**Airport assistance robot: product brief**

**Who needs it and why**
- An integrator is fitting out one airport's information point and wants a friendly standing figure there.
- The product is a stationary humanoid robot with a chest touchscreen and two pointing arms. It recognises enrolled passengers, greets them aloud, answers questions and points ahead.
- Passengers with luggage walk right up to the screen.

**Volume and cost**
- One robot a year.
- Aim: €3,000 for materials, bought parts and outside work.

**Size and mass**
- 1.3 to 1.7 m high, at most 750 mm wide and 400 mm deep with the arms hanging.
- At most 18 kg.

**Screen**
- At least 15 inches, its centre 900 to 1,150 mm above the floor.
- The monitor must be replaceable: VESA 100 mount, four M4 on a 100 mm square.

**Arms**
- Either arm rises from hanging to level within 2 seconds and reaches at least 400 mm from the shoulder.
- They carry nothing, but people will pull them: 30 N at the tip, in any direction.

**Standing**
- Attended, it stands free on a hard floor and survives a 10 degree tilt every way, with the arms in any pose.
- Unattended, the site fixes it down with its own M8 floor anchors.

**Power and safety**
- 12 V DC from an outside adapter, at most 80 W with every drive stalled.
- An emergency stop to ISO 13850 that bears the 113 N of IEC 60947-5-5. Pressing it must not tip the robot, and releasing it must not restart the arms.

**Site and service**
- Dry, air-conditioned hall.
- Staff reach the electronics without tools.

---

**What the hall asks of it**

1. **Proportions.** I take 1,500 mm overall: legs 630, torso 600, neck 70, head 200. The screen opening centres at 1,030 mm. Upper arm and forearm lie side by side outside the torso, each 42 mm thick with 3 mm gaps, so the width is 455 + 4 × 45 = 635 mm.

2. **Load cases.** A 30 N pull at the arm's tip, 445 mm from the shoulder, makes 13.4 N m there and 7.8 N m at the elbow. The stop button takes 113 N. A 10 degree tilt, with the centre of mass about 540 mm up, needs 540 × tan 10° = 95 mm of base on every side of it.

**Standing without toes**

3. **Heels.** A 125 mm deep leg can't give 95 mm both ways.
   - Ballast inside the legs loses. The centre of mass would have to sink to 62.5 / tan 10° = 354 mm. With 11.6 kg of robot centred about 660 mm up, that takes some 12 kg more and breaks the 18 kg limit.
   - Toes lose because passengers step up to the screen.
   - So each 6.35 mm steel sole runs back to 230 mm behind its post's axis. A 63.5 × 80 × 38.1 mm steel block, 1.5 kg, sits on the end and draws the centre of mass away from the front edge.

4. **Two posts as the skeleton.** One central column would show between the legs. Two 25.4 mm square aluminium tubes, 1.5 mm thick, run from the soles through the legs to the shoulder deck. They carry both plywood decks, the monitor and the electronics. With the soles anchored, 30 N forward on a fully raised arm, its forearm upright and its tip 1.51 m above them, makes 45 N m. Even if one post took it all, the roughly 820 mm³ left at the bolt holes would see 55 MPa. Sleeves round the through bolts keep the tube from being crushed.

**A skin for one robot**

5. **Foam board.** Formed 3 mm plastic round the torso's 0.74 m² would weigh 2.3 kg and need moulds for a single robot. Flat 5 mm paper-faced foam board needs none, is light and suits a dry hall. The €3,000 aim settles it. The price is a boxy shape and a skin that dents.

**Arms that only point**

6. **Servos.** Each joint has one hinge and swings forward. Standard-size serial bus servos keep the cost down and report position, current and temperature. The shoulder servo sits in the torso. The elbow servo sits at the elbow, which costs the shoulder 0.055 kg × 9.81 × 0.185 m = 0.10 N m but saves a belt and a second shaft.
   - Shoulder: holding the straight arm level takes an estimated 0.61 N m, still to be tested, of 0.65 rated and 2.0 at stall.
   - Elbow: a 0.12 kg forearm, its centre less than 130 mm out, needs under 0.16 N m of 0.33 rated.

7. **Bearings beside the servos.** A servo's spline shouldn't carry a passenger's pull.
   - The shoulder shaft turns in two 6902 bearings at 15 mm centres. A sideways pull loads each with 13.4 / 0.015 = 890 N, against a static rating of about 2.2 kN. A pull along the swing is worse: the arm leans on the stop pin, 30 mm off the axis, with 445 N. That makes 445 N × 43.5 mm + 30 N × 80.5 mm = 21.8 N m at the outer bearing, which takes 21.8 / 0.015 + 475 = 1,930 N. The 15 mm journal with its 9 mm bore sees 21.8 N m / 288 mm³ = 76 MPa.
   - The elbow turns on an acetal journal in a printed sleeve with 0.15 mm of play.
   - Steel pins in arc slots stop both joints about 6 degrees past their limits.

8. **Plywood bones.** Inside the upper arm, a 6 mm birch spine and a 9 mm doubler are glued together, face grain along the arm. With the arm straight, the weakest section is beside the elbow servo: 30 N × 270.5 mm over 19 × 15² / 6 mm³ gives 11.4 MPa, of about 45. A 9 mm root plate carries the forearm. Even if the foam edge strips gave its forked end no help, 30 N × 190 mm over 20 × 9² / 6 mm³ would make 21 MPa.

9. **Leads through the joint.** The elbow lead passes through the hollow shoulder shaft. Its 9 mm bore admits the 7.8 × 3 mm plug, so this lead needn't be soldered in place. A slack loop inside the torso unwinds as the arm rises.

**Screen, power and stop**

10. **Monitor.** A 17 inch touch monitor stands on four 30 mm spacers on a plywood carrier bolted to the posts. The foam front carries none of it.

11. **Power.** A socket, 10 A fuse and main switch sit low on the left leg's back. A fuse block feeds the monitor (1.2 A), the computer's converter (1.4 A) and the servos' converter (4.0 A at stall): 6.6 A × 12 V = 79 W.

12. **Stop.** The button faces up behind the neck, 120 mm behind the posts' line and so inside the heels' 230 mm; pressing it straight down can't tip the robot. Its housing has a tongue bolted under the shoulder deck, so the blow bypasses the foam. The button breaks the coil circuit of a relay that cuts all four servos. The controller reads the button too, but software alone mustn't guard against a restart when it is released. So the relay has a second contact that feeds its own coil. Once that has opened, the coil stays dead until a separate start button bridges it. This white button sits on the servo board behind the door, where no passenger presses it in passing; staff need it after every switching-on as well. The relay isn't in the model yet.

**Making one of each**

- Foam board, card and rubber: cut flat; the drums' card rims are then rolled. Corners are butt joints, so panels need no folds.
- Plywood: laser-cut, with tee nuts in the two decks.
- Soles: laser-cut, toe milled, tapped. Heel blocks: sawn flat bar, drilled, tapped and reamed.
- Posts, cleats, sleeves, neck tube: sawn stock, drilled in jigs where they have holes.
- Shafts, couplings, spacers, journals: turned; shafts and couplings are also milled.
- Retainers and the servo, clamp, switch and nut plates: laser-cut sheet. The inlet plate also has one bend.
- Shoulder and elbow brackets, neck sockets, camera bracket, stop housing: printed PETG. The bearing seats and elbow sleeves are bored afterwards, and their axes stand upright in the print.
- Servo board: a two-layer circuit board.
- Bought: servos, horns, bearings, monitor, computer, converters, fuse block, audio parts, camera, switches, magnets, fasteners.

**Putting it together, and getting back in**

1. Pin and screw the heel blocks to the soles from below; glue on the pads; bolt in the posts.
2. Fit leg spacers, inlet plate and leg panels.
3. Lower the hip deck over the posts; bolt on the screen carrier.
4. Build the neck post and both shoulder drives on the shoulder deck, then lower it on.
5. Glue the torso panels, bolt in the stop housing, and fit the monitor from the front.
6. Plug the monitor through the rear opening, then screw in the electronics tray.
7. Build neck and head, then the arms.
8. Close leg backs, head lid and door. All hang on magnets. The tray comes out through the door once its leads and four screws are undone.

**Check against the brief**

- Volume, one a year: met; no piece needs a mould or die.
- Cost, €3,000: not costed; the parts list must be priced before release. Foam board, hobby-size servos and sawn stock serve it.
- Height 1,500 mm (1,300 to 1,700), width 635 mm (750), depth 335 mm (400) from screen frame to heels: met.
- Mass, 18 kg: met; the pieces add up to 14.7 kg.
- Screen: met; 17 inches (15), its centre at 1,042 mm (900 to 1,150), VESA 100.
- Recognition, greeting and answers: camera, microphone, speaker and computer are fitted; to be tested with the software.
- Arm reach: met, 445 mm (400).
- Level within 2 seconds: 1.5 s at the 60 degrees/s limit, before ramps; to be tested.
- 30 N at the tip: missed standing free, where a forward pull of about 22 N on a hanging arm, or 10 N on a fully raised one, tips the robot first. Even at 18 kg the base would have to reach 30 N × 1.52 m / (18 × 9.81 N) = 0.26 m both before and behind the centre of mass, which breaks the 400 mm depth. So it may be released among passengers only on its anchors, attended or not; the brief wants it free when attended, so the buyer has to agree to that first. Anchored, to be tested: wood, shaft and bearings bear it on paper, but the printed brackets and the foam forearm are unproven. Pulled along its swing, a joint turns its servo back until the pin stops it.
- 10 degree tilt: estimated at 10.6 degrees forward with both arms raised, the worst case; to be tested.
- M8 anchors: met, two 9 mm holes in each sole, reached with the leg's back off.
- 12 V: met. 80 W: 79 W on paper with all servos stalled. One watt in hand is less than the converters' losses are known to, and must feed the relay's coil too, so to be tested.
- Emergency stop: a straight press can't tip the robot: met, it acts 120 mm behind the posts' line and the heels reach 230. No restart on release: shown only on paper and for sound parts, since the relay's open holding contact keeps its coil dead until the start button is pressed. To be tested: 113 N on the printed housing. A single relay does the cutting, and a start button jammed shut would let it pull in again, so a safety relay with a monitored start must take its place, and ISO 13850 is still to be assessed.
- Dry hall: met; the joints aren't watertight.
- Electronics without tools: met; a finger hole pulls the door off its four magnets.

Weak spots still open:
- A push of about 13 N from behind at shoulder height tips the free-standing robot, attended or not: another reason for the anchors, on which the buyer's answer is still out.
- The shoulder holds a level arm with only 6% in hand, so long pointing will warm the servo. A heat test must set the time limit, or a stronger servo go in.
- There are no brakes or slip clutches. Arms may sink after a stop, and a blow can strip gears. The drives need slip clutches, and the sinking arm's force on a hand must be worked out.
- The arms can't point left or right; screen and voice must do that. The brief asks only for ahead.

design.py (build123d, millimetres) builds the pieces and their assembly, and ends with product, the parts list, where each made piece names the folder of its shop programs. Its other words: bodies: what moves as one, the first standing still; joins: how the copies of a body hold; joints: a tree, each at 0 in the pose drawn; cables: drawn only; order: each copy with the way it comes from, and how far; show: about six seconds of the product at work; yearly: how many are made in a year; spec: the ratings, loads, sizes and flows of such a product; drives: what moves each axis; tools: tool points with their payload; tolerances: datums, sizes and fits that matter, by piece. Part 1 of 3:

FILE: design.py
"""Airport assistance service robot: a foam-board humanoid on an aluminium and plywood frame, with a chest touchscreen and two pointing arms."""
import math

from build123d import *


# ---------------------------------------------------------------- stock and holes
BOARD = 5
CARD, FACE_CARD = 1, 0.5
PLY, PLY_DECK = 6, 9  # birch plywood
SHEET, PLATE, PCB = 1.9, 3.04, 1.6
CLEAR = {2.5: 2.8, 3: 3.4, 4: 4.5, 5: 5.5, 8: 9}  # clearance holes
TAP_DRILL, TAP_ROOM = {3: 2.5, 4: 3.3, 5: 4.2}, 3
GLUE_FIT, PUSH_FIT, SLIDE_FIT, FREE_FIT = 0.4, 0.4, 0.6, 1.6  # added to a hole
CORNER, SMALL_CORNER = 6, 3  # radii of plates
WASHER = {2.5: (2.7, 6, 0.5), 3: (3.2, 7, 0.5), 4: (4.3, 9, 0.8), 5: (5.3, 10, 1)}  # ISO 7089: bore, outside, thickness
INSERT_D, INSERT_L = 4, 6  # M3 heat-set insert
TEE_NUT = {4: (5.5, 7, 15, 1), 5: (6.5, 8, 17, 1.2)}  # barrel and its length, flange and its thickness
RIVET_NUT, RIVET_NUT_THREAD = (7, 12, 10, 1), 7  # M5, sizes as for the tee nuts
LEAD_IN, EDGE = 0.5, 0.3  # chamfers

# ---------------------------------------------------------------- body
LEG_W, LEG_H, LEG_PITCH = 125, 630, 205
TORSO_W, TORSO_D, TORSO_H = 455, 160, 600
NECK_W, NECK_H = 50, 70
HEAD_W, HEAD_D, HEAD_H = 220, 150, 200
FRAME_W, FRAME_H, SCREEN_Z = 420, 305, 1030
FRAME_GAP = 1.2  # behind the screen frame, which is stuck to the monitor and comes out with it
OPENING_W, OPENING_H = 365, 250
EYE_W, EYE_H, EYE_PITCH, EYE_DROP = 28, 34, 90, 72
SMILE_SPAN, SMILE_SAG, SMILE_LINE, SMILE_DROP = 82, 17, 8, 129
LENS_HOLE, LENS_DROP = 5, 28
DOOR_W, DOOR_H, DOOR_Z, DOOR_TABS = 395, 530, 920, (667.5, 1130)  # it passes the tray, and reaches up to the shoulder drives
LID_W, LID_H = 160, 175
DOOR_GAP, FINGER_HOLE, FINGER_INSET = 0.5, 22, 28
VENT_L, VENT_W, VENT_PITCH, VENT_COUNT, VENT_RISE = 70, 6, (90, 14), (3, 4), 165
TAB_W, TAB_L, TAB_INSET = 25, 48, 25
MAGNET_D, MAGNET_H = 8, 4
ARM_KEEPER, COVER_KEEPER = 5, 2.5  # washers; the small ones find the tabs' holes with 1.2 to spare, and let go at about 3 N each

LEG_X, LEG_IN = LEG_PITCH / 2, LEG_W - 2 * BOARD
TORSO_TOP, TORSO_Z = LEG_H + TORSO_H, LEG_H + TORSO_H / 2
IN_W, IN_D = TORSO_W - 2 * BOARD, TORSO_D - 2 * BOARD
HEAD_BASE = TORSO_TOP + NECK_H
HEAD_TOP, HEAD_FLOOR, HEAD_WALL_H = HEAD_BASE + HEAD_H, HEAD_BASE + BOARD, HEAD_H - BOARD
HEAD_Z = HEAD_FLOOR + HEAD_WALL_H / 2
HEAD_IN_W, HEAD_IN_D = HEAD_W - 2 * BOARD, HEAD_D - 2 * BOARD

# ---------------------------------------------------------------- arms
ARM_W, ARM_D, ARM_GAP = 42, 50, 3
SHOULDER_D, ELBOW_D = 125, 80
SHOULDER_TO_ELBOW, UPPER_L, FORE_L = 185, 247.5, 260
SHOULDER_RANGE, ELBOW_RANGE, OVERRUN = (-10, 120), (0, 90), 5  # the stop slots run on past the controller's limits
ROOT_L, ROOT_T, ROOT_FORK = 110, PLY_DECK, (20, 50)
DOUBLER_HUB, DOUBLER_T = 47, PLY_DECK  # the hub stays inside the stop pin's way
SPINE_SLOT = (7, 24, 106)  # width, length, centre under the shoulder
SHOULDER_MAGNET_R, ELBOW_MAGNET_R, CAP_MAGNET_ANGLES = 48, 33, (90, 210, 330)
PANEL_MAGNETS = ((-14, -72), (14, -72), (0, -132))  # from the shoulder's axis
ARM_SOCKET_DROP, SOCKET_CLIP_BASE = 36, 0.6

SHOULDER_Z = TORSO_TOP - SHOULDER_D / 2
ELBOW_Z = SHOULDER_Z - SHOULDER_TO_ELBOW
UPPER_X = TORSO_W / 2 + ARM_GAP
FORE_X = UPPER_X + ARM_W + ARM_GAP
ARM_IN = ARM_D - 2 * BOARD
CATCH = MAGNET_H + WASHER[ARM_KEEPER][2]
SPINE_FACE, ROOT_FACE = (x + ARM_W - BOARD - CATCH for x in (UPPER_X, FORE_X))
SPINE_T, SPINE_L = PLY + DOUBLER_T, UPPER_L - BOARD
SPINE_X, DOUBLER_X, ROOT_X = SPINE_FACE - PLY, SPINE_FACE - SPINE_T, ROOT_FACE - ROOT_T

# ---------------------------------------------------------------- standard-size bus servo, measured from the underside of its lugs
SERVO_L, SERVO_W, SERVO_OFFSET = 40, 20, 10
SERVO_BELOW, SERVO_ABOVE, SERVO_LUG, SERVO_LUG_L = 26.5, 10.5, 2.5, 54
SERVO_HOLES, SERVO_CUTOUT, SERVO_LEAD = (10, 48), (21, 41), (13, -22.5)  # the lead leaves its strain relief 3 off the case
RELIEF_W, RELIEF_TIP, RELIEF_H = 7, 4.5, 4  # the lead's rubber strain relief
LEAD_NOTCH_W, LEAD_NOTCH_REACH, LEAD_NOTCH_R = 7.5, 16.5, 1  # from the shaft; it passes the strain relief with the lead folded over it
SPLINE_D, SPLINE_TEETH, SPLINE_TOP = 5.9, 25, 16.5  # 25T servo spline
HORN_D, HORN_T, HORN_TOP, HORN_CIRCLE, HORN_SCREW_HOLE = 30, 3, 18, 22, 6.2
HORN_SEAT_D, HORN_SEAT_L = 30.1, 1.5  # the recess that centres the horn
GROMMET_D, GROMMET_T, GROMMET_WAIST, GROMMET_SLOT = 7, 1.5, 4.5, 3.5
NUT_PLATE_W, NUT_PLATE_IN, NUT_PLATE_OUT, NUT_PLATE_NOTCH = 20, 3, 5.5, 5  # its edges from the screws, and the lead's way between them

# ---------------------------------------------------------------- elbow bearing, measured from the spine's outer face
ELBOW_SLEEVE_D, ELBOW_BORE, ELBOW_PLAY, ELBOW_END_PLAY, ELBOW_JOURNAL_BORE = 39, 34, 0.15, 0.5, 13  # plain bearing
ELBOW_SLEEVE_DROP, ELBOW_ARCH_R = 4, 4  # the sleeve is thicker underneath, where it spans the servo in a rounded arch
ELBOW_BRACKET_TOP, ELBOW_BRACKET_STEP, ELBOW_BRACKET_ROWS, ELBOW_BRACKET_GRIP = 42, 20.5, (36, -44), (3, 7)  # the grip: what is left under each row's screw heads
ELBOW_PIN_D, ELBOW_PIN_L, ELBOW_PIN_R, ELBOW_PIN_BOSS = 6, 28, 24, 13  # elbow stop, for 13 N m
SERVO_ROOM, LUG_ROOM = 1, (19, 18, 6)  # round the case; over the upper lug: width, reach, eaves

ELBOW_SERVO_X = SPINE_FACE + GROMMET_T
ELBOW_BRACKET_W, ELBOW_BRACKET_T = ARM_IN - SLIDE_FIT, CATCH + BOARD
ELBOW_BRACKET_END = UPPER_L - BOARD - DOOR_GAP - SHOULDER_TO_ELBOW
ELBOW_BRACKET_H = ROOT_X - SPINE_FACE - ELBOW_END_PLAY
ELBOW_JOURNAL_L = ROOT_X - ELBOW_SERVO_X - HORN_TOP
ELBOW_PIN_SEAT = ROOT_FACE - SPINE_FACE - ELBOW_PIN_L

# ---------------------------------------------------------------- shoulder drive
JOURNAL_D, BEARING_D, BEARING_W, INNER_RING_D = 15, 28, 7, 19.2  # bearing 6902
BEARING_GAP, BEARING_SPACER_D, BEARING_LIP, LIP_D, END_PLAY = 8, 27.7, 2, 25, 0.2
GROOVE_D, GROOVE_W, CLIP_D, CLIP_T = 12, 1.35, 23, 1.3  # DIN 6799 12
BLOCK_W, PILLAR_PITCH, PILLAR_L = 56, 44, 40
HANGER_W, HANGER_L, HANGER_T, HANGER_HOLES, HANGER_RIB, RIB = 86, 68, 6, (72, 44), 16, 4
SHAFT_D, SHAFT_BORE, SHAFT_IN, SHAFT_FLAT, SHAFT_FLAT_L, SHAFT_HOLE = 18, 9, 38.5, 6.7, 10, 44  # the bore passes a servo plug
FLANGE_D, FLANGE_T, FLANGE_CIRCLE, FLANGE_FILLET, PILOT_L = 42, 6, 33, 1.5, SPINE_T - 1
COUPLING_D, COUPLING_L, COUPLING_GRIP, COUPLING_FIT, COUPLING_WINDOW = 34, 17, 10, 0.04, 9
PIN_D, PIN_L, PIN_R = 10, 65, 30  # shoulder stop, for 14 N m
SET_SCREW_D, SET_SCREW_L, SET_SCREW_ANGLES, COUNTERBORE = 4, 10, (0, 270), 6.5
SERVO_PLATE_DROP = 44

BLOCK_L = BEARING_LIP + 2 * BEARING_W + BEARING_GAP
BRACKET_X = IN_W / 2 - 1
BEARING_X = BRACKET_X - BEARING_LIP
RETAINER_X = BRACKET_X - BLOCK_L - PLATE
SERVO_PLATE_X = RETAINER_X - PILLAR_L
SHOULDER_SERVO_X = SERVO_PLATE_X + GROMMET_T
COUPLING_X = SHOULDER_SERVO_X + HORN_TOP
SHAFT_OUT = DOUBLER_X - BEARING_X
SHAFT_END_D = JOURNAL_D - COUPLING_FIT
GROOVE_AT = BLOCK_L - BEARING_LIP + END_PLAY
SET_SCREW_AT = COUPLING_L - COUPLING_GRIP / 2
PIN_TIP = SPINE_FACE + 1

# ---------------------------------------------------------------- frame
PAD_T, SOLE_W, SOLE_T, SOLE_LIP, ANCHOR = 2, 114.3, 6.35, 2, (-38, 42)
HEEL_Y, HEEL_W = 230, 63.5  # behind the leg, the sole tapers to a heel: its end from the post, and its width there
WEIGHT_L, WEIGHT_H, WEIGHT_SCREW_PITCH, WEIGHT_THREAD = 80, 38.1, 50, 12  # flat bar as wide as the heel's end
HEEL_PIN_D, HEEL_PIN_L, HEEL_PIN_PITCH, HEEL_PIN_SEAT, HEEL_PIN_PRESS = 5, 16, 40, 11, 0.02
HEEL_SCREW_L, HEEL_SCREW_HEAD, HEEL_SCREW_SUNK = 16, 11.2, 0.2  # ISO 10642 M5
POST, TUBE_WALL = 25.4, 1.5
SLEEVE_D, SLEEVE_WALL, SLEEVE_HOLE = 7.938, 1.2, 8.1  # 5/16 inch tube that keeps the bolts from crushing the posts
CLIP_Z = (1005, 1065)
CLEAT, CLEAT_T, FOOT_CLEAT_T, CLEAT_FOOT, CLEAT_HOLES = 38.1, 3.175, 4.763, 27, (16.5, 30.5)
SPACER_Z, LEAD_X, LEAD_HOLE, HIP_WINDOW, INLET_WINDOW = (290, 570), 36, 18, 100, 28
HEAD_ROOM = 6  # for the tee nuts over the shoulder deck
CARRIER_W, CARRIER_H, CARRIER_BOLTS, CARRIER_WINDOW, CARRIER_NOTCH = 240, 150, 120, 70, (170, 12)
TRAY_W, TRAY_H, TRAY_Z, TRAY_BOLTS, TRAY_HOLE = 390, 270, 820, 240, 24
SOCKET_W, SOCKET_H, SOCKET_HOLES, SOCKET_BOLT_AT, NECK_OVER = 36, 26, 50, 13, 6  # printed sockets of the neck tube
NECK_FLANGE_W, HEAD_PLATE_W, HEAD_PLATE_D, HEAD_PLATE_T = 64, 140, 90, 4
STOP_AT, STOP_H, STOP_HEAD_D = (20, 120), 26, 40  # the stop button stands proud behind the neck, a half palm clear of the head; it faces up, since a push from behind would tip the robot
STOP_TABS, STOP_TAB_END, STOP_KEY = 8, 37, (3.2, 13)  # its tabs' pitch and depth; the keyway of IEC 60947-5-1, which takes the twist that releases it
STOP_BOX_W, STOP_BOX_H, STOP_BOX_WALL, STOP_BOX_POST, STOP_LEAD_HOLE, STOP_DRAIN = 60, 41, 3, 12, 8, 3
STOP_TONGUE_W, STOP_TONGUE_L, STOP_TONGUE_H, STOP_CHANNEL, STOP_BOLT_PITCH, STOP_BOLT_Y = 54, 44, 24, 26, 40, 60  # the door passes under it
STOP_D, HOLDER_D, ROCKER, INLET_D = 22, 12, (19, 12.7), 20  # panel holes: IEC 60947 22 mm, M12, KCD1, GX20
INLET_PLATE_W, INLET_PLATE_H, INLET_PLATE_D, INLET_SCREWS = 40, 100, 50, (18, 38)
INLET_RISE, FUSE_RISE, SWITCH_RISE = 34, 60, 84  # at the ankle, where a push has no lever on the robot
BEND_R = 2

SOLE_TOP, LEG_BASE = PAD_T + SOLE_T, PAD_T + SOLE_LIP
LEG_PANEL_H, LEG_Z = LEG_H - LEG_BASE, (LEG_H + LEG_BASE) / 2
LEG_COVER_H, LEG_COVER_Z = LEG_H - SOLE_TOP - 2 * DOOR_GAP, (LEG_H + SOLE_TOP) / 2
WEIGHT_Y = HEEL_Y - CORNER - WEIGHT_L / 2
HEEL_COUNTERSINK = HEEL_SCREW_HEAD + 2 * HEEL_SCREW_SUNK
HIP_DECK_Z = LEG_H + BOARD
HIP_DECK_TOP = HIP_DECK_Z + PLY_DECK
DECK_TOP = TORSO_TOP - BOARD - HEAD_ROOM
DECK_Z = DECK_TOP - PLY_DECK
POST_L = DECK_Z - SOLE_TOP
FOOT_Y = POST / 2 + CLEAT_FOOT
CLEAT_SEATS = ((SOLE_TOP, 1), (HIP_DECK_TOP, 1), (DECK_Z, -1))
NECK_TUBE_Z = DECK_Z - NECK_OVER - SOCKET_H
NECK_TUBE_L = HEAD_FLOOR + HEAD_PLATE_T + SOCKET_H - NECK_TUBE_Z
INLET_Z, FUSE_Z, SWITCH_Z = (SOLE_TOP + rise for rise in (INLET_RISE, FUSE_RISE, SWITCH_RISE))
STOP_BOX_Z, STOP_BOX_FRONT = DECK_Z - STOP_TONGUE_H, TORSO_D / 2 - STOP_AT[1]
STOP_Z = STOP_BOX_Z + STOP_BOX_H + PLATE
STOP_LEAD_Z = STOP_Z - STOP_TAB_END + 3

# ---------------------------------------------------------------- electronics
MONITOR_W, MONITOR_H, MONITOR_T, MONITOR_BOX = 395, 270, 30, (200, 130, 21)  # 17 inch 16:10 monitor
DISPLAY_W, DISPLAY_H, DISPLAY_RISE, MONITOR_RISE = 367, 229, 7, 5
VESA, VESA_SPACER = 100, 30  # VESA MIS-D 100
MONITOR_PORTS = {"power": 70, "usb": -30, "video": -70}
CAMERA_W, CAMERA_HOLES, CAMERA_STAND = 32, 28, 15
CAMERA_BRACKET_W, CAMERA_BRACKET_T, CAMERA_WINDOW, CAMERA_BOSS, CAMERA_PILOT = 42, 3, 16, 6, (1.8, 10)
MIC_W, MIC_D, MIC_AT, MIC_HOLE, CAPSULE_D, CAPSULE_H = 30, 20, (0, -58), 8, 10, 4.5
SPEAKER_W, SPEAKER_HOLES, SPEAKER_CONE, SPEAKER_LIP, SPEAKER_WINDOW = 66, 53, 60, 2, 56
GRILLE_HOLE, GRILLE_STEP, SCREW_HEAD_HOLE = 5, 11, 8
STAND, BOARD_HOLE = 10, 3.2  # spacers under the boards
SERVO_BOARD, SERVO_BOARD_HOLES, SERVO_BOARD_AT = (100, 70), (90, 60), (-30, 75)  # on the tray, as seen from behind
COMPUTER, COMPUTER_HOLES, COMPUTER_OFFSET, COMPUTER_AT = (56, 85), (49, 58), -10, (55, -45)  # Raspberry Pi form
CONVERTER, CONVERTER_HOLES = (48, 65), (40, 57)
SERVO_CONVERTER_AT, COMPUTER_CONVERTER_AT = (-165, 60), (157, -76)
AMPLIFIER, AMPLIFIER_HOLES, AMPLIFIER_AT = (30, 36), 22, (-25, -55)
FUSE_BLOCK, FUSE_BLOCK_HOLE, FUSE_BLOCK_AT, FUSE_PITCH = (60, 90, 10), (16, 37), (-162, -60), 18
TRAY_WAYS = {"power": (-70, -60), "usb": (74, 85), "video": (135, -10)}
USB_PORTS = [(u, h) for h in (5.6, 13.6) for u in (1, 19)]  # on the computer: across, height
PIN_PITCH = 2.54  # of the headers
HEADER_U, HEADER_PINS, I2S_PINS = -24.5, 40, (2, 6, 12, 35, 40)  # the computer's pin header; 5 V, ground, bit clock, word clock and data for the amplifier
SERVO_SOCKETS, SERVO_SOCKET_Y = (-21, -7, 7, 21), 28  # on the servo board
POWER_SOCKET, STOP_SOCKET, BOARD_USB = (-42, 8), (-42, -17), (47, -12)  # on the servo board
START_AT, START_W, START_H, START_CAP = (-15, -22), 12, 9, (9, 5)  # the start button, on the servo board too; its cap's diameter and height

MONITOR_Z = SCREEN_Z + MONITOR_RISE
CARRIER_Y = -POST / 2 - PLY
MONITOR_Y = CARRIER_Y - VESA_SPACER
FRAME_Y = MONITOR_Y - MONITOR_BOX[2] - MONITOR_T
FRAME_STRIP = -FRAME_Y - TORSO_D / 2 - FRAME_GAP
TRAY_Y = POST / 2 + RIVET_NUT[3] + PLY
LENS_Z = HEAD_TOP - LENS_DROP
POST_HOLES = sorted([z + way * h for z, way in CLEAT_SEATS for h in CLEAT_HOLES] + [MONITOR_Z + k * CARRIER_BOLTS / 2 for k in (-1, 1)])
RIVET_HOLES = [TRAY_Z + k * TRAY_BOLTS / 2 for k in (-1, 1)]

SIDES = (1, -1)  # the robot's left, then its right
BASE = (Align.CENTER, Align.CENTER, Align.MIN)
TOP = (Align.CENTER, Align.CENTER, Align.MAX)


def corners(w, h, x=0, y=0):
    return [(x + a * w / 2, y + b * h / 2) for b in (-1, 1) for a in (-1, 1)]


def polar(r, angle):
    return (r * math.cos(math.radians(angle)), r * math.sin(math.radians(angle)))


def circle_of_four(d):
    return [polar(d / 2, a) for a in (45, 135, 225, 315)]


SERVO_SCREWS = corners(*SERVO_HOLES, y=-SERVO_OFFSET)
NUT_PLATE_HOLES = [(s * SERVO_HOLES[0] / 2, 0) for s in SIDES]
PILLARS = corners(PILLAR_PITCH, PILLAR_PITCH)
CLEAT_FEET = corners(LEG_PITCH, 2 * FOOT_Y)
ANCHORS = [(ANCHOR[0], k * ANCHOR[1]) for k in SIDES]
INLET_FEET = [(LEAD_X, LEG_IN / 2 - d) for d in INLET_SCREWS]
WEIGHT_SCREWS, WEIGHT_PINS = [(0, k * WEIGHT_SCREW_PITCH / 2) for k in SIDES], [(k * HEEL_PIN_PITCH / 2, 0) for k in SIDES]
HEEL_SCREWS, HEEL_PINS = ([(x, WEIGHT_Y + y) for x, y in points] for points in (WEIGHT_SCREWS, WEIGHT_PINS))
HANGER_BOLTS = [(s * (BRACKET_X - HANGER_L / 2 + w), y) for s in SIDES for y, w in corners(*HANGER_HOLES)]
NECK_BOLTS = corners(SOCKET_HOLES, SOCKET_HOLES)
STOP_BOLTS = [(STOP_AT[0] + s * STOP_BOLT_PITCH / 2, STOP_BOLT_Y) for s in SIDES]
STOP_POSTS = [(s * (STOP_BOX_W - STOP_BOX_POST) / 2, y) for y in (STOP_BOX_FRONT + STOP_BOX_POST / 2, (STOP_BOX_W - STOP_BOX_POST) / 2) for s in SIDES]
SHOULDER_MAGNETS, ELBOW_MAGNETS = ([polar(r, a) for a in CAP_MAGNET_ANGLES] for r in (SHOULDER_MAGNET_R, ELBOW_MAGNET_R))
SPEAKER_BOLTS = corners(SPEAKER_HOLES, SPEAKER_HOLES)
COMPUTER_BOLTS = corners(*COMPUTER_HOLES, COMPUTER_AT[0], COMPUTER_AT[1] + COMPUTER_OFFSET)
BOARD_BOLTS = [*corners(*SERVO_BOARD_HOLES, *SERVO_BOARD_AT), *corners(*CONVERTER_HOLES, *SERVO_CONVERTER_AT), *corners(*CONVERTER_HOLES[::-1], *COMPUTER_CONVERTER_AT),
               *[(AMPLIFIER_AT[0] + s * AMPLIFIER_HOLES / 2, AMPLIFIER_AT[1] + s * AMPLIFIER_HOLES / 2) for s in SIDES]]
FUSE_BOLTS = [(FUSE_BLOCK_AT[0] + s * FUSE_BLOCK_HOLE[0], FUSE_BLOCK_AT[1] + s * FUSE_BLOCK_HOLE[1]) for s in SIDES]


# ---------------------------------------------------------------- shared features
def holes(points, d):
    with Locations(*points):
        Circle(d / 2, mode=Mode.SUBTRACT)


def panel(w, h, t=BOARD):
    with BuildPart() as part:
        with BuildSketch():
            Rectangle(w, h)
        extrude(amount=t)
    return part.part


def tube(outside, bore, length):
    with BuildPart() as part:
        with BuildSketch():
            Circle(outside / 2)
            Circle(bore / 2, mode=Mode.SUBTRACT)
        extrude(amount=length)
    return part.part


def keyhole(drum_d, length):
    """An arm's side: the disc inside the drum's rim, and the shank between the edge strips."""
    Circle(drum_d / 2 - CARD)
    Rectangle(ARM_IN, length, align=(Align.CENTER, Align.MAX))


def stop_slot(r, travel, width):
    """For a stop that stands over the axis while the limb hangs."""
    SlotArc(Edge.make_circle(r, start_angle=90 + travel[0] - OVERRUN, end_angle=90 + travel[1] + OVERRUN), width, mode=Mode.SUBTRACT)


def lead_notch(width, shaft_y):
    with Locations((0, shaft_y)):
        RectangleRounded(width, LEAD_NOTCH_REACH, LEAD_NOTCH_R, align=(Align.CENTER, Align.MIN), mode=Mode.SUBTRACT)


def servo_seat(y=0):
    """The servo goes in bottom first, and its lead through the notch between the two screws at the shaft's end."""
    with Locations((0, y - SERVO_OFFSET)):
        Rectangle(*SERVO_CUTOUT, mode=Mode.SUBTRACT)
    lead_notch(LEAD_NOTCH_W, y)
    holes([(a, b + y) for a, b in SERVO_SCREWS], CLEAR[3])


def armpit(drum_d):
    """How far under the axis an edge strip meets the drum."""
    return math.sqrt((drum_d / 2 - CARD) ** 2 - (ARM_IN / 2) ** 2)


def rim_angle(drum_d):
    return 360 - 2 * math.degrees(math.acos(armpit(drum_d) / (drum_d / 2)))


def block(x, y, z, w, d, h, mode=Mode.ADD):
    with Locations((x, y, z)):
        Box(w, d, h, align=BASE, mode=mode)


def boss(x, y, z, d, h, mode=Mode.ADD):
    with Locations((x, y, z)):
        Cylinder(d / 2, h, align=BASE, mode=mode)


def bores(points, z, d, h):
    with Locations(*[(x, y, z) for x, y in points]):
        Cylinder(d / 2, h, align=BASE, mode=Mode.SUBTRACT)


def radial(angle, r, z):
    """A place at that radius and height whose Z points away from the axis."""
    return Plane((*polar(r, angle), z), (0, 0, 1), (*polar(1, angle), 0)).location


def gabled_room(width, eaves, y0, y1, ridge_r=0):
    """Clears a room along Y whose roof prints without support."""
    with BuildSketch(Plane.XZ.offset(-y1)) as section:
        Polygon((-width / 2, 0), (width / 2, 0), (width / 2, eaves), (0, eaves + width / 2), (-width / 2, eaves), align=None)
        if ridge_r:
            fillet(section.vertices().sort_by(Axis.Y)[-1], ridge_r)
    extrude(section.sketch, amount=y1 - y0, mode=Mode.SUBTRACT)


def rims(part, d, z):
    """The round edges of diameter d at height z."""
    return [e for e in part.edges().filter_by(GeomType.CIRCLE) if abs(2 * e.radius - d) < 0.01 and abs(e.arc_center.Z - z) < 0.01]


# ---------------------------------------------------------------- legs
def footprint():
    """Square under the leg, and tapering behind it to the heel's end."""
    with BuildSketch() as outline:
        half = [(SOLE_W / 2, -LEG_W / 2), (SOLE_W / 2, LEG_W / 2), (HEEL_W / 2, HEEL_Y)]
        Polygon(*half, *[(-x, y) for x, y in reversed(half)], align=None)
        fillet(outline.vertices().group_by(Axis.Y)[-1], CORNER)
        holes(ANCHORS, CLEAR[8])  # for a site's M8 floor anchors, driven from above with the leg's back off
    return outline.sketch


def make_sole_pad():
    with BuildPart() as part:
        extrude(footprint(), amount=PAD_T)
    return part.part


SOLE_SCREWS = [(0, -FOOT_Y), (0, FOOT_Y), *INLET_FEET]


def make_sole():
    """The toe reaches out under the leg's face, and the heel passes under its back."""
    with BuildPart() as part:
        extrude(footprint(), amount=SOLE_T)
        block(0, (BOARD - LEG_W) / 2, SOLE_LIP, SOLE_W, BOARD, SOLE_T, Mode.SUBTRACT)
        bores(SOLE_SCREWS, 0, 5, SOLE_T)
        bores(HEEL_PINS, 0, HEEL_PIN_D + PUSH_FIT, SOLE_T)
        with Locations(*[down(*p, 0) for p in HEEL_SCREWS]):
            CounterSinkHole(CLEAR[5] / 2, HEEL_COUNTERSINK / 2, SOLE_T, counter_sink_angle=90)
    return part.part


def make_heel_weight():
    """Stands on the heel's end, on two pins and two screws from below. It draws the centre of mass back from the toes, against the monitor and the raised arms."""
    with BuildPart() as part:
        with BuildSketch():
            Rectangle(HEEL_W, WEIGHT_L)
        extrude(amount=WEIGHT_H)
        bores(WEIGHT_SCREWS, 0, 5, WEIGHT_THREAD)
        bores(WEIGHT_SCREWS, WEIGHT_THREAD, TAP_DRILL[5], TAP_ROOM)
        bores(WEIGHT_PINS, 0, HEEL_PIN_D - HEEL_PIN_PRESS, HEEL_PIN_SEAT)
    return part.part


def make_post():
    with BuildPart() as part:
        with BuildSketch():
            Rectangle(POST, POST)
            Rectangle(POST - 2 * TUBE_WALL, POST - 2 * TUBE_WALL, mode=Mode.SUBTRACT)
        extrude(amount=POST_L)
        for d, heights, way in ((SLEEVE_HOLE, POST_HOLES, 1), (CLEAR[5], POST_HOLES, -1), (RIVET_NUT[0], RIVET_HOLES, -1)):  # front wall, then back wall
            with BuildSketch(Plane.XZ):
                with Locations(*[(0, z - SOLE_TOP) for z in heights]):
                    Circle(d / 2)
            extrude(amount=way * POST, mode=Mode.SUBTRACT)
    return part.part


def make_crush_sleeve():
    return tube(SLEEVE_D, SLEEVE_D - 2 * SLEEVE_WALL, POST - TUBE_WALL)


def cleat(t):
    with BuildPart() as part:
        with BuildSketch(Plane.YZ):
            Rectangle(CLEAT, t, align=Align.MIN)
            Rectangle(t, CLEAT, align=Align.MIN)
        extrude(amount=POST / 2, both=True)
        bores([(0, CLEAT_FOOT)], 0, CLEAR[5], t)
        with BuildSketch(Plane.XZ):
            with Locations(*[(0, h) for h in CLEAT_HOLES]):
                Circle(CLEAR[5] / 2)
        extrude(amount=-t, mode=Mode.SUBTRACT)
    return part.part


def make_cleat():
    return cleat(CLEAT_T)


def make_foot_cleat():
    return cleat(FOOT_CLEAT_T)


def make_leg_spacer():
    with BuildPart() as part:
        with BuildSketch():
            Rectangle(LEG_IN, LEG_IN)
            Rectangle(POST + GLUE_FIT, POST + GLUE_FIT, mode=Mode.SUBTRACT)
            holes([(s * LEAD_X, 0) for s in SIDES], LEAD_HOLE)
        extrude(amount=PLY)
    return part.part


def make_leg_face():
    """Lies between the sides, with a seam down each edge."""
    return panel(LEG_IN, LEG_PANEL_H)


def make_leg_side():
    return panel(LEG_W - BOARD, LEG_PANEL_H)


def make_leg_cover():
    """The right leg's back: it is held by magnets, and opens the way to the sole."""
    return panel(LEG_W, LEG_COVER_H)


def make_leg_inlet_panel():
    """The left leg's back, held likewise, with a window for inlet, fuse and main switch."""
    with BuildPart() as part:
        with BuildSketch():
            Rectangle(LEG_W, LEG_COVER_H)
            with Locations((-LEAD_X, (INLET_Z + SWITCH_Z) / 2 - LEG_COVER_Z)):
                RectangleRounded(INLET_WINDOW, SWITCH_Z - INLET_Z + INLET_WINDOW, CORNER, mode=Mode.SUBTRACT)
        extrude(amount=BOARD)
    return part.part


def bent_angle(width, foot, upright):
    """Sheet with one bend: the heel on the X axis, the foot along +Y, the upright along +Z."""
    with BuildSketch(Plane.YZ) as section:
        Rectangle(foot, SHEET, align=Align.MIN)
        Rectangle(SHEET, upright, align=Align.MIN)
        fillet(section.vertices().sort_by_distance((SHEET, SHEET, 0))[0], BEND_R)
        fillet(section.vertices().sort_by_distance((0, 0, 0))[0], BEND_R + SHEET)
    extrude(section.sketch, amount=width / 2, both=True)


def make_inlet_plate():
    with BuildPart() as part:
        bent_angle(INLET_PLATE_W, INLET_PLATE_D, INLET_PLATE_H)
        bores([(0, d) for d in INLET_SCREWS], 0, CLEAR[5], SHEET)
        with BuildSketch(Plane.XZ):
            with Locations((0, INLET_RISE)):
                Circle((INLET_D + PUSH_FIT) / 2)
            with Locations((0, FUSE_RISE)):
                Circle((HOLDER_D + PUSH_FIT) / 2)
            with Locations((0, SWITCH_RISE)):
                Rectangle(ROCKER[0] + 0.2, ROCKER[1] + 0.2)
        extrude(amount=-SHEET, mode=Mode.SUBTRACT)
    return part.part


# ---------------------------------------------------------------- torso frame
def make_hip_deck():
    with BuildPart() as part:
        with BuildSketch():
            Rectangle(IN_W, IN_D)
            with GridLocations(LEG_PITCH, 0, 2, 1):
                Rectangle(POST + SLIDE_FIT, POST + SLIDE_FIT, mode=Mode.SUBTRACT)
            holes(CLEAT_FEET, TEE_NUT[5][0])
            holes([(s * (LEG_X + LEAD_X), 0) for s in SIDES], LEAD_HOLE)
            holes([(0, 0)], SPEAKER_WINDOW)
            holes(SPEAKER_BOLTS, CLEAR[3])
        extrude(amount=PLY_DECK)
    return part.part


def make_shoulder_deck():
    with BuildPart() as part:
        with BuildSketch():
            Rectangle(IN_W, IN_D)
            holes([(0, 0)], POST + SLIDE_FIT)
            holes(CLEAT_FEET, TEE_NUT[5][0])
            holes(HANGER_BOLTS + NECK_BOLTS + STOP_BOLTS, TEE_NUT[4][0])
        extrude(amount=PLY_DECK)
    return part.part


def make_screen_carrier():
    with BuildPart() as part:
        with BuildSketch():
            RectangleRounded(CARRIER_W, CARRIER_H, CORNER)
            holes(corners(LEG_PITCH, CARRIER_BOLTS), CLEAR[5])
            holes(corners(VESA, VESA), CLEAR[4])
            RectangleRounded(CARRIER_WINDOW, CARRIER_WINDOW, CORNER, mode=Mode.SUBTRACT)
            with Locations((0, -CARRIER_H / 2)):
                RectangleRounded(CARRIER_NOTCH[0], 2 * CARRIER_NOTCH[1], CORNER, mode=Mode.SUBTRACT)  # bares the monitor's sockets to the door
        extrude(amount=PLY)
    return part.part


def make_electronics_tray():
    with BuildPart() as part:
        with BuildSketch():
            RectangleRounded(TRAY_W, TRAY_H, CORNER)
            holes(corners(LEG_PITCH, TRAY_BOLTS), CLEAR[5])
            holes(BOARD_BOLTS + FUSE_BOLTS, CLEAR[3])
            holes(COMPUTER_BOLTS, CLEAR[2.5])
            holes(TRAY_WAYS.values(), TRAY_HOLE)
        extrude(amount=PLY)
    return part.part


def stop_outline(inset=0):
    """Round the stop button's axis, and square against the torso's back."""
    width = STOP_BOX_W - 2 * inset
    RectangleRounded(width, width, CORNER - inset)
    Rectangle(width, -STOP_BOX_FRONT - inset, align=(Align.CENTER, Align.MAX))


def make_stop_housing():
    """A cup on the torso's back for the stop button's contacts. Its tongue is bolted under the shoulder deck, which takes the blow. What leaks in drains outside the torso."""
    tongue_y = STOP_BOX_FRONT - STOP_TONGUE_L / 2
    with BuildPart() as part:
        with BuildSketch():
            stop_outline()
        extrude(amount=STOP_BOX_H)
        with BuildSketch(Plane.XY.offset(STOP_BOX_WALL)):
            stop_outline(STOP_BOX_WALL)
            with Locations(*STOP_POSTS):
                RectangleRounded(STOP_BOX_POST, STOP_BOX_POST, SMALL_CORNER, mode=Mode.SUBTRACT)
        extrude(amount=STOP_BOX_H, mode=Mode.SUBTRACT)
        bores(STOP_POSTS, STOP_BOX_H - INSERT_L - 2, INSERT_D, INSERT_L + 2)
        bores([(0, STOP_BOX_W / 2 - STOP_BOX_WALL - STOP_DRAIN)], 0, STOP_DRAIN, STOP_BOX_WALL)
        block(0, tongue_y, 0, STOP_TONGUE_W, STOP_TONGUE_L, STOP_TONGUE_H)
        block(0, tongue_y, STOP_BOX_WALL, STOP_CHANNEL, STOP_TONGUE_L, STOP_TONGUE_H, Mode.SUBTRACT)
        bores([(x - STOP_AT[0], y - STOP_AT[1]) for x, y in STOP_BOLTS], 0, CLEAR[4], STOP_TONGUE_H)
        with BuildSketch(Plane.XZ.offset(-STOP_BOX_FRONT)):
            with Locations((0, STOP_LEAD_Z - STOP_BOX_Z)):
                Circle(STOP_LEAD_HOLE / 2)
        extrude(amount=-STOP_BOX_WALL, mode=Mode.SUBTRACT)
    return part.part


def make_switch_plate():
    """The housing's lid, level with the torso's top. The stop button's gasket seals on it, and it is the button's yellow ground (ISO 13850)."""
    with BuildPart() as part:
        with BuildSketch():
            stop_outline()
            holes([(0, 0)], STOP_D + PUSH_FIT)
            Rectangle(*STOP_KEY, align=(Align.CENTER, Align.MIN), mode=Mode.SUBTRACT)
            holes(STOP_POSTS, CLEAR[3])
        extrude(amount=PLATE)
    return part.part


# ---------------------------------------------------------------- torso shell
def make_torso_front():
    with BuildPart() as part:
        with BuildSketch():
            Rectangle(TORSO_W, TORSO_H)
            with Locations((0, MONITOR_Z - TORSO_Z)):
                Rectangle(MONITOR_W + 4, MONITOR_H + 4, mode=Mode.SUBTRACT)
        extrude(amount=BOARD)
    return part.part


def make_torso_back():
    with BuildPart() as part:
        with BuildSketch():
            Rectangle(TORSO_W, TORSO_H)
            with Locations((0, DOOR_Z - TORSO_Z)):
                Rectangle(DOOR_W, DOOR_H, mode=Mode.SUBTRACT)
            with Locations((-STOP_AT[0], DECK_Z + DOOR_GAP - TORSO_Z)):
                Rectangle(STOP_TONGUE_W + 2 * DOOR_GAP, DECK_Z - DOOR_Z, align=(Align.CENTER, Align.MAX), mode=Mode.SUBTRACT)  # for the stop housing's tongue
        extrude(amount=BOARD)
    return part.part


def make_torso_side():
    with BuildPart() as part:
        with BuildSketch():
            Rectangle(IN_D, TORSO_H)
            holes([(0, SHOULDER_Z - TORSO_Z)], SHAFT_HOLE)
            with Locations((0, SHOULDER_Z + PIN_R / 2 - TORSO_Z)):
                SlotCenterToCenter(PIN_R, PIN_D + 3, rotation=90, mode=Mode.SUBTRACT)
        extrude(amount=BOARD)
    return part.part


def make_torso_top():
    with BuildPart() as part:
        with BuildSketch():
            Rectangle(IN_W, IN_D)
            holes([(0, 0)], POST + FREE_FIT)
        extrude(amount=BOARD)
    return part.part


def make_torso_bottom():
    with BuildPart() as part:
        with BuildSketch():
            Rectangle(IN_W, IN_D)
            with GridLocations(LEG_PITCH, 0, 2, 1):
                RectangleRounded(HIP_WINDOW, HIP_WINDOW, CORNER, mode=Mode.SUBTRACT)
            holes([(0, 0), *[polar(ring * GRILLE_STEP, k * 60 / ring) for ring in (1, 2) for k in range(6 * ring)]], GRILLE_HOLE)
            holes(SPEAKER_BOLTS, SCREW_HEAD_HOLE)
        extrude(amount=BOARD)
    return part.part


def make_door():
    with BuildPart() as part:
        with BuildSketch():
            Rectangle(DOOR_W - 2 * DOOR_GAP, DOOR_H - 2 * DOOR_GAP)
            with GridLocations(0, 2 * VENT_RISE, 1, 2):
                with GridLocations(*VENT_PITCH, *VENT_COUNT):
                    SlotOverall(VENT_L, VENT_W, mode=Mode.SUBTRACT)
            holes([(0, FINGER_INSET - DOOR_H / 2)], FINGER_HOLE)  # it peels off from below
        extrude(amount=BOARD)
    return part.part


def make_magnet_tab():
    with BuildPart() as part:
        with BuildSketch():
            with Locations(((TAB_L - TAB_W) / 2, 0)):
                RectangleRounded(TAB_L, TAB_W, SMALL_CORNER)
            holes([(0, 0)], MAGNET_D + GLUE_FIT)
        extrude(amount=PLY)
    return part.part


def make_screen_frame_face():
    with BuildPart() as part:
        with BuildSketch():
            Rectangle(FRAME_W, FRAME_H)
            Rectangle(OPENING_W, OPENING_H, mode=Mode.SUBTRACT)
        extrude(amount=BOARD)
    return part.part


def make_screen_frame_rail():
    return panel(FRAME_W, FRAME_STRIP)


def make_screen_frame_stile():
    return panel(FRAME_STRIP, FRAME_H - 2 * BOARD)


# ---------------------------------------------------------------- neck and head
def make_neck_face():
    return panel(NECK_W, NECK_H)


def make_neck_side():
    return panel(NECK_W - 2 * BOARD, NECK_H)


def make_neck_tube():
    with BuildPart() as part:
        with BuildSketch():
            Circle(POST / 2)
            Circle(POST / 2 - TUBE_WALL, mode=Mode.SUBTRACT)
        extrude(amount=NECK_TUBE_L)
        with BuildSketch(Plane.YZ):
            with Locations((0, SOCKET_BOLT_AT), (0, NECK_TUBE_L - SOCKET_BOLT_AT)):
                Circle(CLEAR[4] / 2)
        extrude(amount=POST, both=True, mode=Mode.SUBTRACT)
    return part.part


def tube_socket(part, base):
    """A square socket for the neck tube on a plate of that thickness, with its cross bolt's hole."""
    with BuildSketch() as outline:
        RectangleRounded(SOCKET_W, SOCKET_W, CORNER)
    extrude(outline.sketch, amount=base + SOCKET_H)
    bores([(0, 0)], 0, POST + PUSH_FIT, base + SOCKET_H)
    chamfer(rims(part, POST + PUSH_FIT, 0) + rims(part, POST + PUSH_FIT, base + SOCKET_H), LEAD_IN)
    with Locations((0, 0, base + SOCKET_H - SOCKET_BOLT_AT)):
        Cylinder(CLEAR[4] / 2, SOCKET_W, rotation=(0, 90, 0), mode=Mode.SUBTRACT)


def make_neck_flange():
    with BuildPart() as part:
        with BuildSketch():
            RectangleRounded(NECK_FLANGE_W, NECK_FLANGE_W, CORNER)
            holes(NECK_BOLTS, CLEAR[4])
        extrude(amount=NECK_OVER)
        tube_socket(part, NECK_OVER)
    return part.part


def make_head_plate():
    with BuildPart() as part:
        with BuildSketch():
            RectangleRounded(HEAD_PLATE_W, HEAD_PLATE_D, CORNER)
        extrude(amount=HEAD_PLATE_T)
        with BuildSketch(Plane.YZ):
            Polygon((-HEAD_PLATE_D / 2, 0), (HEAD_PLATE_D / 2, 0), (HEAD_PLATE_D / 2, HEAD_PLATE_T), (SOCKET_W / 2, SOCKET_H), (-SOCKET_W / 2, SOCKET_H), (-HEAD_PLATE_D / 2, HEAD_PLATE_T), align=None)
        extrude(amount=RIB / 2, both=True)
        block(0, 0, 0, HEAD_PLATE_W, RIB, HEAD_PLATE_T + RIB)
        tube_socket(part, HEAD_PLATE_T)
    return part.part


def make_head_face():
    with BuildPart() as part:
        with BuildSketch():
            Rectangle(HEAD_W, HEAD_WALL_H)
            holes([(0, LENS_Z - HEAD_Z)], LENS_HOLE)
        extrude(amount=BOARD)
    return part.part


def make_head_back():
    with BuildPart() as part:
        with BuildSketch():
            Rectangle(HEAD_W, HEAD_WALL_H)
            Rectangle(LID_W, LID_H, mode=Mode.SUBTRACT)
        extrude(amount=BOARD)
    return part.part


def make_head_lid():
    with BuildPart() as part:
        with BuildSketch():
            Rectangle(LID_W - 2 * DOOR_GAP, LID_H - 2 * DOOR_GAP)
            holes([(0, FINGER_INSET - LID_H / 2)], FINGER_HOLE)
        extrude(amount=BOARD)
    return part.part


def make_head_side():
    return panel(HEAD_IN_D, HEAD_WALL_H)


def make_head_top():
    return panel(HEAD_IN_W, HEAD_IN_D)


def make_head_floor():
    """The walls stand on it, so that its edge shows under the face."""
    with BuildPart() as part:
        with BuildSketch():
            Rectangle(HEAD_W, HEAD_D)
            holes([(0, 0)], POST + FREE_FIT)
            holes([MIC_AT], MIC_HOLE)
        extrude(amount=BOARD)
    return part.part


def make_eye():
    with BuildPart() as part:
        with BuildSketch():
            Ellipse(EYE_W / 2, EYE_H / 2)
        extrude(amount=FACE_CARD)
    return part.part


def make_smile():
    with BuildPart() as part:
        with BuildSketch():
            SlotArc(Edge.make_three_point_arc((-SMILE_SPAN / 2, 0), (0, -SMILE_SAG), (SMILE_SPAN / 2, 0)), SMILE_LINE)
        extrude(amount=FACE_CARD)
    return part.part


def make_camera_bracket():
    with BuildPart() as part:
        with BuildSketch():
            RectangleRounded(CAMERA_BRACKET_W, CAMERA_BRACKET_W, CORNER)
            holes([(0, 0)], CAMERA_WINDOW)
        extrude(amount=CAMERA_BRACKET_T)
        with BuildSketch():
            with GridLocations(CAMERA_HOLES, CAMERA_HOLES, 2, 2):
                Circle(CAMERA_BOSS / 2)
        extrude(amount=CAMERA_STAND)
        bores(corners(CAMERA_HOLES, CAMERA_HOLES), CAMERA_STAND - CAMERA_PILOT[1], *CAMERA_PILOT)
    return part.part


def make_microphone_pad():
    with BuildPart() as part:
        with BuildSketch():
            Rectangle(MIC_W, MIC_D)
            holes([(0, 0)], CAPSULE_D)
        extrude(amount=BOARD)
    return part.part

# ---------------------------------------------------------------- shoulder drive
def make_shoulder_bracket():
    """Z runs inward from the face next to the torso's side; Y is up."""
    rise = DECK_Z - SHOULDER_Z
    with BuildPart() as part:
        with BuildSketch():
            RectangleRounded(BLOCK_W, BLOCK_W, CORNER)
            Rectangle(BLOCK_W, rise, align=(Align.CENTER, Align.MIN))
        extrude(amount=BLOCK_L)
        block(0, rise - HANGER_T / 2, 0, HANGER_W, HANGER_T, HANGER_L)
        for s in SIDES:
            with BuildSketch(Plane.YZ.offset(s * (BLOCK_W - HANGER_RIB) / 2)):
                Polygon((BLOCK_W / 2 + 1, BLOCK_L), (rise - HANGER_T, BLOCK_L), (rise - HANGER_T, HANGER_L), align=None)
            extrude(amount=HANGER_RIB / 2, both=True)
        with BuildSketch(Plane.XZ.offset(-rise)):
            with Locations(*corners(*HANGER_HOLES, y=HANGER_L / 2)):
                Circle(CLEAR[4] / 2)
        extrude(amount=HANGER_T, mode=Mode.SUBTRACT)
        bores([(0, 0)], 0, LIP_D, BEARING_LIP)
        bores([(0, 0)], BEARING_LIP, BEARING_D, BLOCK_L)
        chamfer(rims(part, BEARING_D, BLOCK_L), LEAD_IN)
        bores(PILLARS, BLOCK_L - INSERT_L - 2, INSERT_D, INSERT_L + 2)
        bores([(0, PIN_R)], 0, PIN_D + GLUE_FIT, BLOCK_L)
    return part.part


def make_bearing_spacer():
    with BuildPart() as part:
        with BuildSketch():
            Circle(BEARING_SPACER_D / 2)
            Circle(LIP_D / 2, mode=Mode.SUBTRACT)
        extrude(amount=BEARING_GAP)
        chamfer(rims(part, BEARING_SPACER_D, 0) + rims(part, BEARING_SPACER_D, BEARING_GAP), EDGE)
    return part.part


def make_bearing_retainer():
    with BuildPart() as part:
        with BuildSketch():
            RectangleRounded(BLOCK_W, BLOCK_W, CORNER)
            holes([(0, 0)], LIP_D)
            holes(PILLARS, CLEAR[3])
        extrude(amount=PLATE)
    return part.part


def make_servo_plate():
    with BuildPart() as part:
        with BuildSketch():
            with Locations((0, BLOCK_W / 2)):
                RectangleRounded(BLOCK_W, BLOCK_W / 2 + SERVO_PLATE_DROP, CORNER, align=(Align.CENTER, Align.MAX))
            holes(PILLARS, CLEAR[3])
            servo_seat()
        extrude(amount=SHEET)
    return part.part


def make_servo_nut_plate():
    """Takes the two screws at one end of a servo or an elbow bracket, where a spanner has no room. The servo's lead passes through its flared notch."""
    with BuildPart() as part:
        with BuildSketch() as outline:
            with Locations((0, -NUT_PLATE_IN)):
                RectangleRounded(NUT_PLATE_W, NUT_PLATE_IN + NUT_PLATE_OUT, 1.5, align=(Align.CENTER, Align.MIN))
            lead_notch(NUT_PLATE_NOTCH, SERVO_OFFSET - SERVO_HOLES[1] / 2)
            fillet(outline.vertices().sort_by_distance((0, -NUT_PLATE_IN, 0))[:2], NUT_PLATE_IN)
            holes(NUT_PLATE_HOLES, 3)
        extrude(amount=PLATE)
    return part.part


def make_shoulder_shaft():
    """Z runs outward from the shoulder that bears on the outer bearing. The elbow's extension lead passes through the bore with its plug on."""
    with BuildPart() as part:
        with BuildSketch(Plane.XZ):
            with BuildLine():
                Polyline((SHAFT_BORE / 2, -SHAFT_IN), (SHAFT_END_D / 2, -SHAFT_IN), (SHAFT_END_D / 2, -GROOVE_AT - GROOVE_W), (GROOVE_D / 2, -GROOVE_AT - GROOVE_W), (GROOVE_D / 2, -GROOVE_AT),
                         (JOURNAL_D / 2, -GROOVE_AT), (JOURNAL_D / 2, 0), (SHAFT_D / 2, 0), (SHAFT_D / 2, SHAFT_OUT - FLANGE_T), (FLANGE_D / 2, SHAFT_OUT - FLANGE_T),
                         (FLANGE_D / 2, SHAFT_OUT), (SHAFT_D / 2, SHAFT_OUT), (SHAFT_D / 2, SHAFT_OUT + PILOT_L), (SHAFT_BORE / 2, SHAFT_OUT + PILOT_L), close=True)
            make_face()
        revolve(axis=Axis.Z)
        chamfer(rims(part, SHAFT_END_D, -SHAFT_IN) + rims(part, SHAFT_D, SHAFT_OUT + PILOT_L) + rims(part, FLANGE_D, SHAFT_OUT) + rims(part, FLANGE_D, SHAFT_OUT - FLANGE_T), LEAD_IN)
        chamfer(rims(part, SHAFT_BORE, -SHAFT_IN) + rims(part, SHAFT_BORE, SHAFT_OUT + PILOT_L), EDGE)
        fillet(rims(part, SHAFT_D, SHAFT_OUT - FLANGE_T), FLANGE_FILLET)
        with Locations(*[Rot(0, 0, a) for a in SET_SCREW_ANGLES]):
            block(SHAFT_FLAT + 1, 0, -SHAFT_IN, 2, JOURNAL_D, SHAFT_FLAT_L, Mode.SUBTRACT)
        bores(circle_of_four(FLANGE_CIRCLE), SHAFT_OUT - FLANGE_T, 4, FLANGE_T)
    return part.part


def horn_hub(part, outside, bore, length):
    """Z runs outward from the servo horn's face. A recess centres the horn, and four screws draw it in."""
    boss(0, 0, -HORN_SEAT_L, outside, HORN_SEAT_L + length)
    bores([(0, 0)], -HORN_SEAT_L, HORN_SEAT_D, HORN_SEAT_L)
    bores([(0, 0)], 0, bore, length)
    chamfer(rims(part, outside, -HORN_SEAT_L) + rims(part, HORN_SEAT_D, -HORN_SEAT_L) + rims(part, outside, length) + rims(part, bore, length), EDGE)
    bores(circle_of_four(HORN_CIRCLE), 0, CLEAR[3], length)


def make_shoulder_coupling():
    """Two set screws at a right angle press the shaft into the reamed bore. The lead leaves by one of the windows."""
    with BuildPart() as part:
        horn_hub(part, COUPLING_D, JOURNAL_D, COUPLING_L)
        with BuildSketch(Plane.XY.offset(-HORN_SEAT_L)):
            Rectangle(COUPLING_WINDOW, COUPLING_D + 2)
            Rectangle(COUPLING_D + 2, COUPLING_WINDOW)
        extrude(amount=HORN_SEAT_L + COUPLING_L - COUPLING_GRIP, mode=Mode.SUBTRACT)
        with Locations(*[radial(a, 0, SET_SCREW_AT) for a in SET_SCREW_ANGLES]):
            Cylinder(SET_SCREW_D / 2, COUPLING_D, align=BASE, mode=Mode.SUBTRACT)
    return part.part


# ---------------------------------------------------------------- arms: X forward and back, Y up from the axis
def spine_openings():
    """What passes through the spine and its doubler alike."""
    holes([(0, 0)], SHAFT_D + PUSH_FIT)
    holes(circle_of_four(FLANGE_CIRCLE), CLEAR[4])
    holes([(x, y - SHOULDER_TO_ELBOW) for y in ELBOW_BRACKET_ROWS for x, _ in NUT_PLATE_HOLES], CLEAR[3])
    stop_slot(PIN_R, SHOULDER_RANGE, PIN_D + FREE_FIT)
    with Locations((0, -SPINE_SLOT[2])):
        SlotOverall(SPINE_SLOT[1], SPINE_SLOT[0], rotation=90, mode=Mode.SUBTRACT)
    servo_seat(-SHOULDER_TO_ELBOW)


def make_arm_spine():
    """The face grain runs along the arm."""
    with BuildPart() as part:
        with BuildSketch():
            keyhole(SHOULDER_D, SPINE_L)
            spine_openings()
        extrude(amount=PLY)
    return part.part


def make_spine_doubler():
    """Glued face to face on the spine, with the same grain. It runs unbroken from under the shaft's flange, past the armpit and the elbow servo, to the arm's end."""
    with BuildPart() as part:
        with BuildSketch():
            Circle(DOUBLER_HUB / 2)
            Rectangle(ARM_IN, SPINE_L, align=(Align.CENTER, Align.MAX))
            spine_openings()
        extrude(amount=DOUBLER_T)
    return part.part


def make_spine_clamp_plate():
    """Squeezes spine and doubler against the shaft's flange, and keeps the screw heads off the plywood."""
    with BuildPart() as part:
        with BuildSketch():
            Circle(FLANGE_D / 2)
            holes([(0, 0)], SHAFT_D + PUSH_FIT)
            holes(circle_of_four(FLANGE_CIRCLE), CLEAR[4])
        extrude(amount=SHEET)
    return part.part


def make_upper_arm_inner_panel():
    with BuildPart() as part:
        with BuildSketch():
            keyhole(SHOULDER_D, UPPER_L - BOARD)
            holes([(0, 0)], 2 * PIN_R + PIN_D + 6)
        extrude(amount=BOARD)
    return part.part


def make_upper_arm_outer_panel():
    """Held by magnets; its lower end lies on the elbow bracket's tongue."""
    with BuildPart() as part:
        with BuildSketch():
            Rectangle(ARM_IN - 2 * DOOR_GAP, SHOULDER_TO_ELBOW - ELBOW_BRACKET_STEP - DOOR_GAP, align=(Align.CENTER, Align.MAX))
            holes([(0, 0)], SHOULDER_D - 2 * CARD)
            with Locations((0, ELBOW_PIN_R / 2 - SHOULDER_TO_ELBOW)):
                SlotCenterToCenter(ELBOW_PIN_R, ELBOW_PIN_BOSS + 2 * DOOR_GAP, rotation=90, mode=Mode.SUBTRACT)
        extrude(amount=BOARD)
    return part.part


def make_upper_arm_strip():
    return panel(ARM_W, UPPER_L - BOARD - armpit(SHOULDER_D))


def make_forearm_strip():
    return panel(ARM_W, FORE_L - BOARD - armpit(ELBOW_D))


def make_arm_end():
    return panel(ARM_W, ARM_D)


def cap(drum_d):
    """Stands on three magnets: pressed hard at its lower edge, it tips out and bares the joint's screws."""
    with BuildPart() as part:
        with BuildSketch():
            Circle(drum_d / 2 - CARD - DOOR_GAP)
        extrude(amount=BOARD)
    return part.part


def make_shoulder_cap():
    return cap(SHOULDER_D)


def make_elbow_cap():
    return cap(ELBOW_D)


def rim(drum_d):
    """A strip of card round the drum, open toward the shank."""
    start = 90 - rim_angle(drum_d) / 2
    with BuildPart() as part:
        with BuildSketch(Plane.XZ.rotated((0, 0, start))):
            with Locations((drum_d / 2 - CARD, 0)):
                Rectangle(CARD, ARM_W, align=Align.MIN)
        revolve(axis=Axis.Z, revolution_arc=rim_angle(drum_d))
    return part.part


def make_shoulder_rim():
    return rim(SHOULDER_D)


def make_elbow_rim():
    return rim(ELBOW_D)


def make_elbow_bracket():
    """Stands on the spine astride the servo. Its sleeve bears the forearm and its boss the stop pin, so that the spline carries torque only."""
    with BuildPart() as part:
        for top, t in ((ELBOW_BRACKET_TOP, CATCH), (ELBOW_BRACKET_STEP, ELBOW_BRACKET_T)):
            block(0, (top - ELBOW_BRACKET_END) / 2, 0, ELBOW_BRACKET_W, top + ELBOW_BRACKET_END, t)
        with BuildSketch(Plane.XY.offset(CATCH)):
            with Locations((0, ELBOW_PIN_R / 2)):
                SlotCenterToCenter(ELBOW_PIN_R, ELBOW_PIN_BOSS, rotation=90)
        extrude(amount=ELBOW_BRACKET_H - CATCH)
        with BuildSketch(Plane.XY.offset(ELBOW_BRACKET_T)):
            with Locations((0, -ELBOW_SLEEVE_DROP / 2)):
                SlotCenterToCenter(ELBOW_SLEEVE_DROP, ELBOW_SLEEVE_D, rotation=90)
        extrude(amount=ELBOW_BRACKET_H - ELBOW_BRACKET_T)
        bores([(0, 0)], ELBOW_BRACKET_T, ELBOW_BORE, ELBOW_BRACKET_H)
        chamfer(rims(part, ELBOW_BORE, ELBOW_BRACKET_H), LEAD_IN)
        gabled_room(SERVO_CUTOUT[0], GROMMET_T + SERVO_ABOVE + SERVO_ROOM, -SERVO_OFFSET - SERVO_LUG_L / 2 - SERVO_ROOM, SERVO_CUTOUT[1] / 2 - SERVO_OFFSET, ELBOW_ARCH_R)
        gabled_room(LUG_ROOM[0], LUG_ROOM[2], 0, LUG_ROOM[1])
        bores([(0, ELBOW_PIN_R)], ELBOW_PIN_SEAT, ELBOW_PIN_D + GLUE_FIT, ELBOW_PIN_L)
        for y, grip in zip(ELBOW_BRACKET_ROWS, ELBOW_BRACKET_GRIP):
            row = [(x, y) for x, _ in NUT_PLATE_HOLES]
            bores(row, 0, CLEAR[3], grip)
            bores(row, grip, COUNTERBORE, ELBOW_BRACKET_T)
    return part.part


def make_elbow_journal():
    """Turns in the bracket's sleeve, clamped between the horn and the forearm's root plate."""
    with BuildPart() as part:
        horn_hub(part, ELBOW_BORE - ELBOW_PLAY, ELBOW_JOURNAL_BORE, ELBOW_JOURNAL_L)
    return part.part


def make_forearm_root_plate():
    """The face grain runs along the forearm. It ends in a fork, where the edge strips have taken over the load."""
    with BuildPart() as part:
        with BuildSketch():
            keyhole(ELBOW_D, ROOT_L)
            with Locations((0, -ROOT_L)):
                SlotOverall(2 * ROOT_FORK[1], ROOT_FORK[0], rotation=90, mode=Mode.SUBTRACT)
            holes([(0, 0)], HORN_SCREW_HOLE)
            holes(circle_of_four(HORN_CIRCLE), CLEAR[3])
            stop_slot(ELBOW_PIN_R, ELBOW_RANGE, ELBOW_PIN_D + 1)
        extrude(amount=ROOT_T)
    return part.part
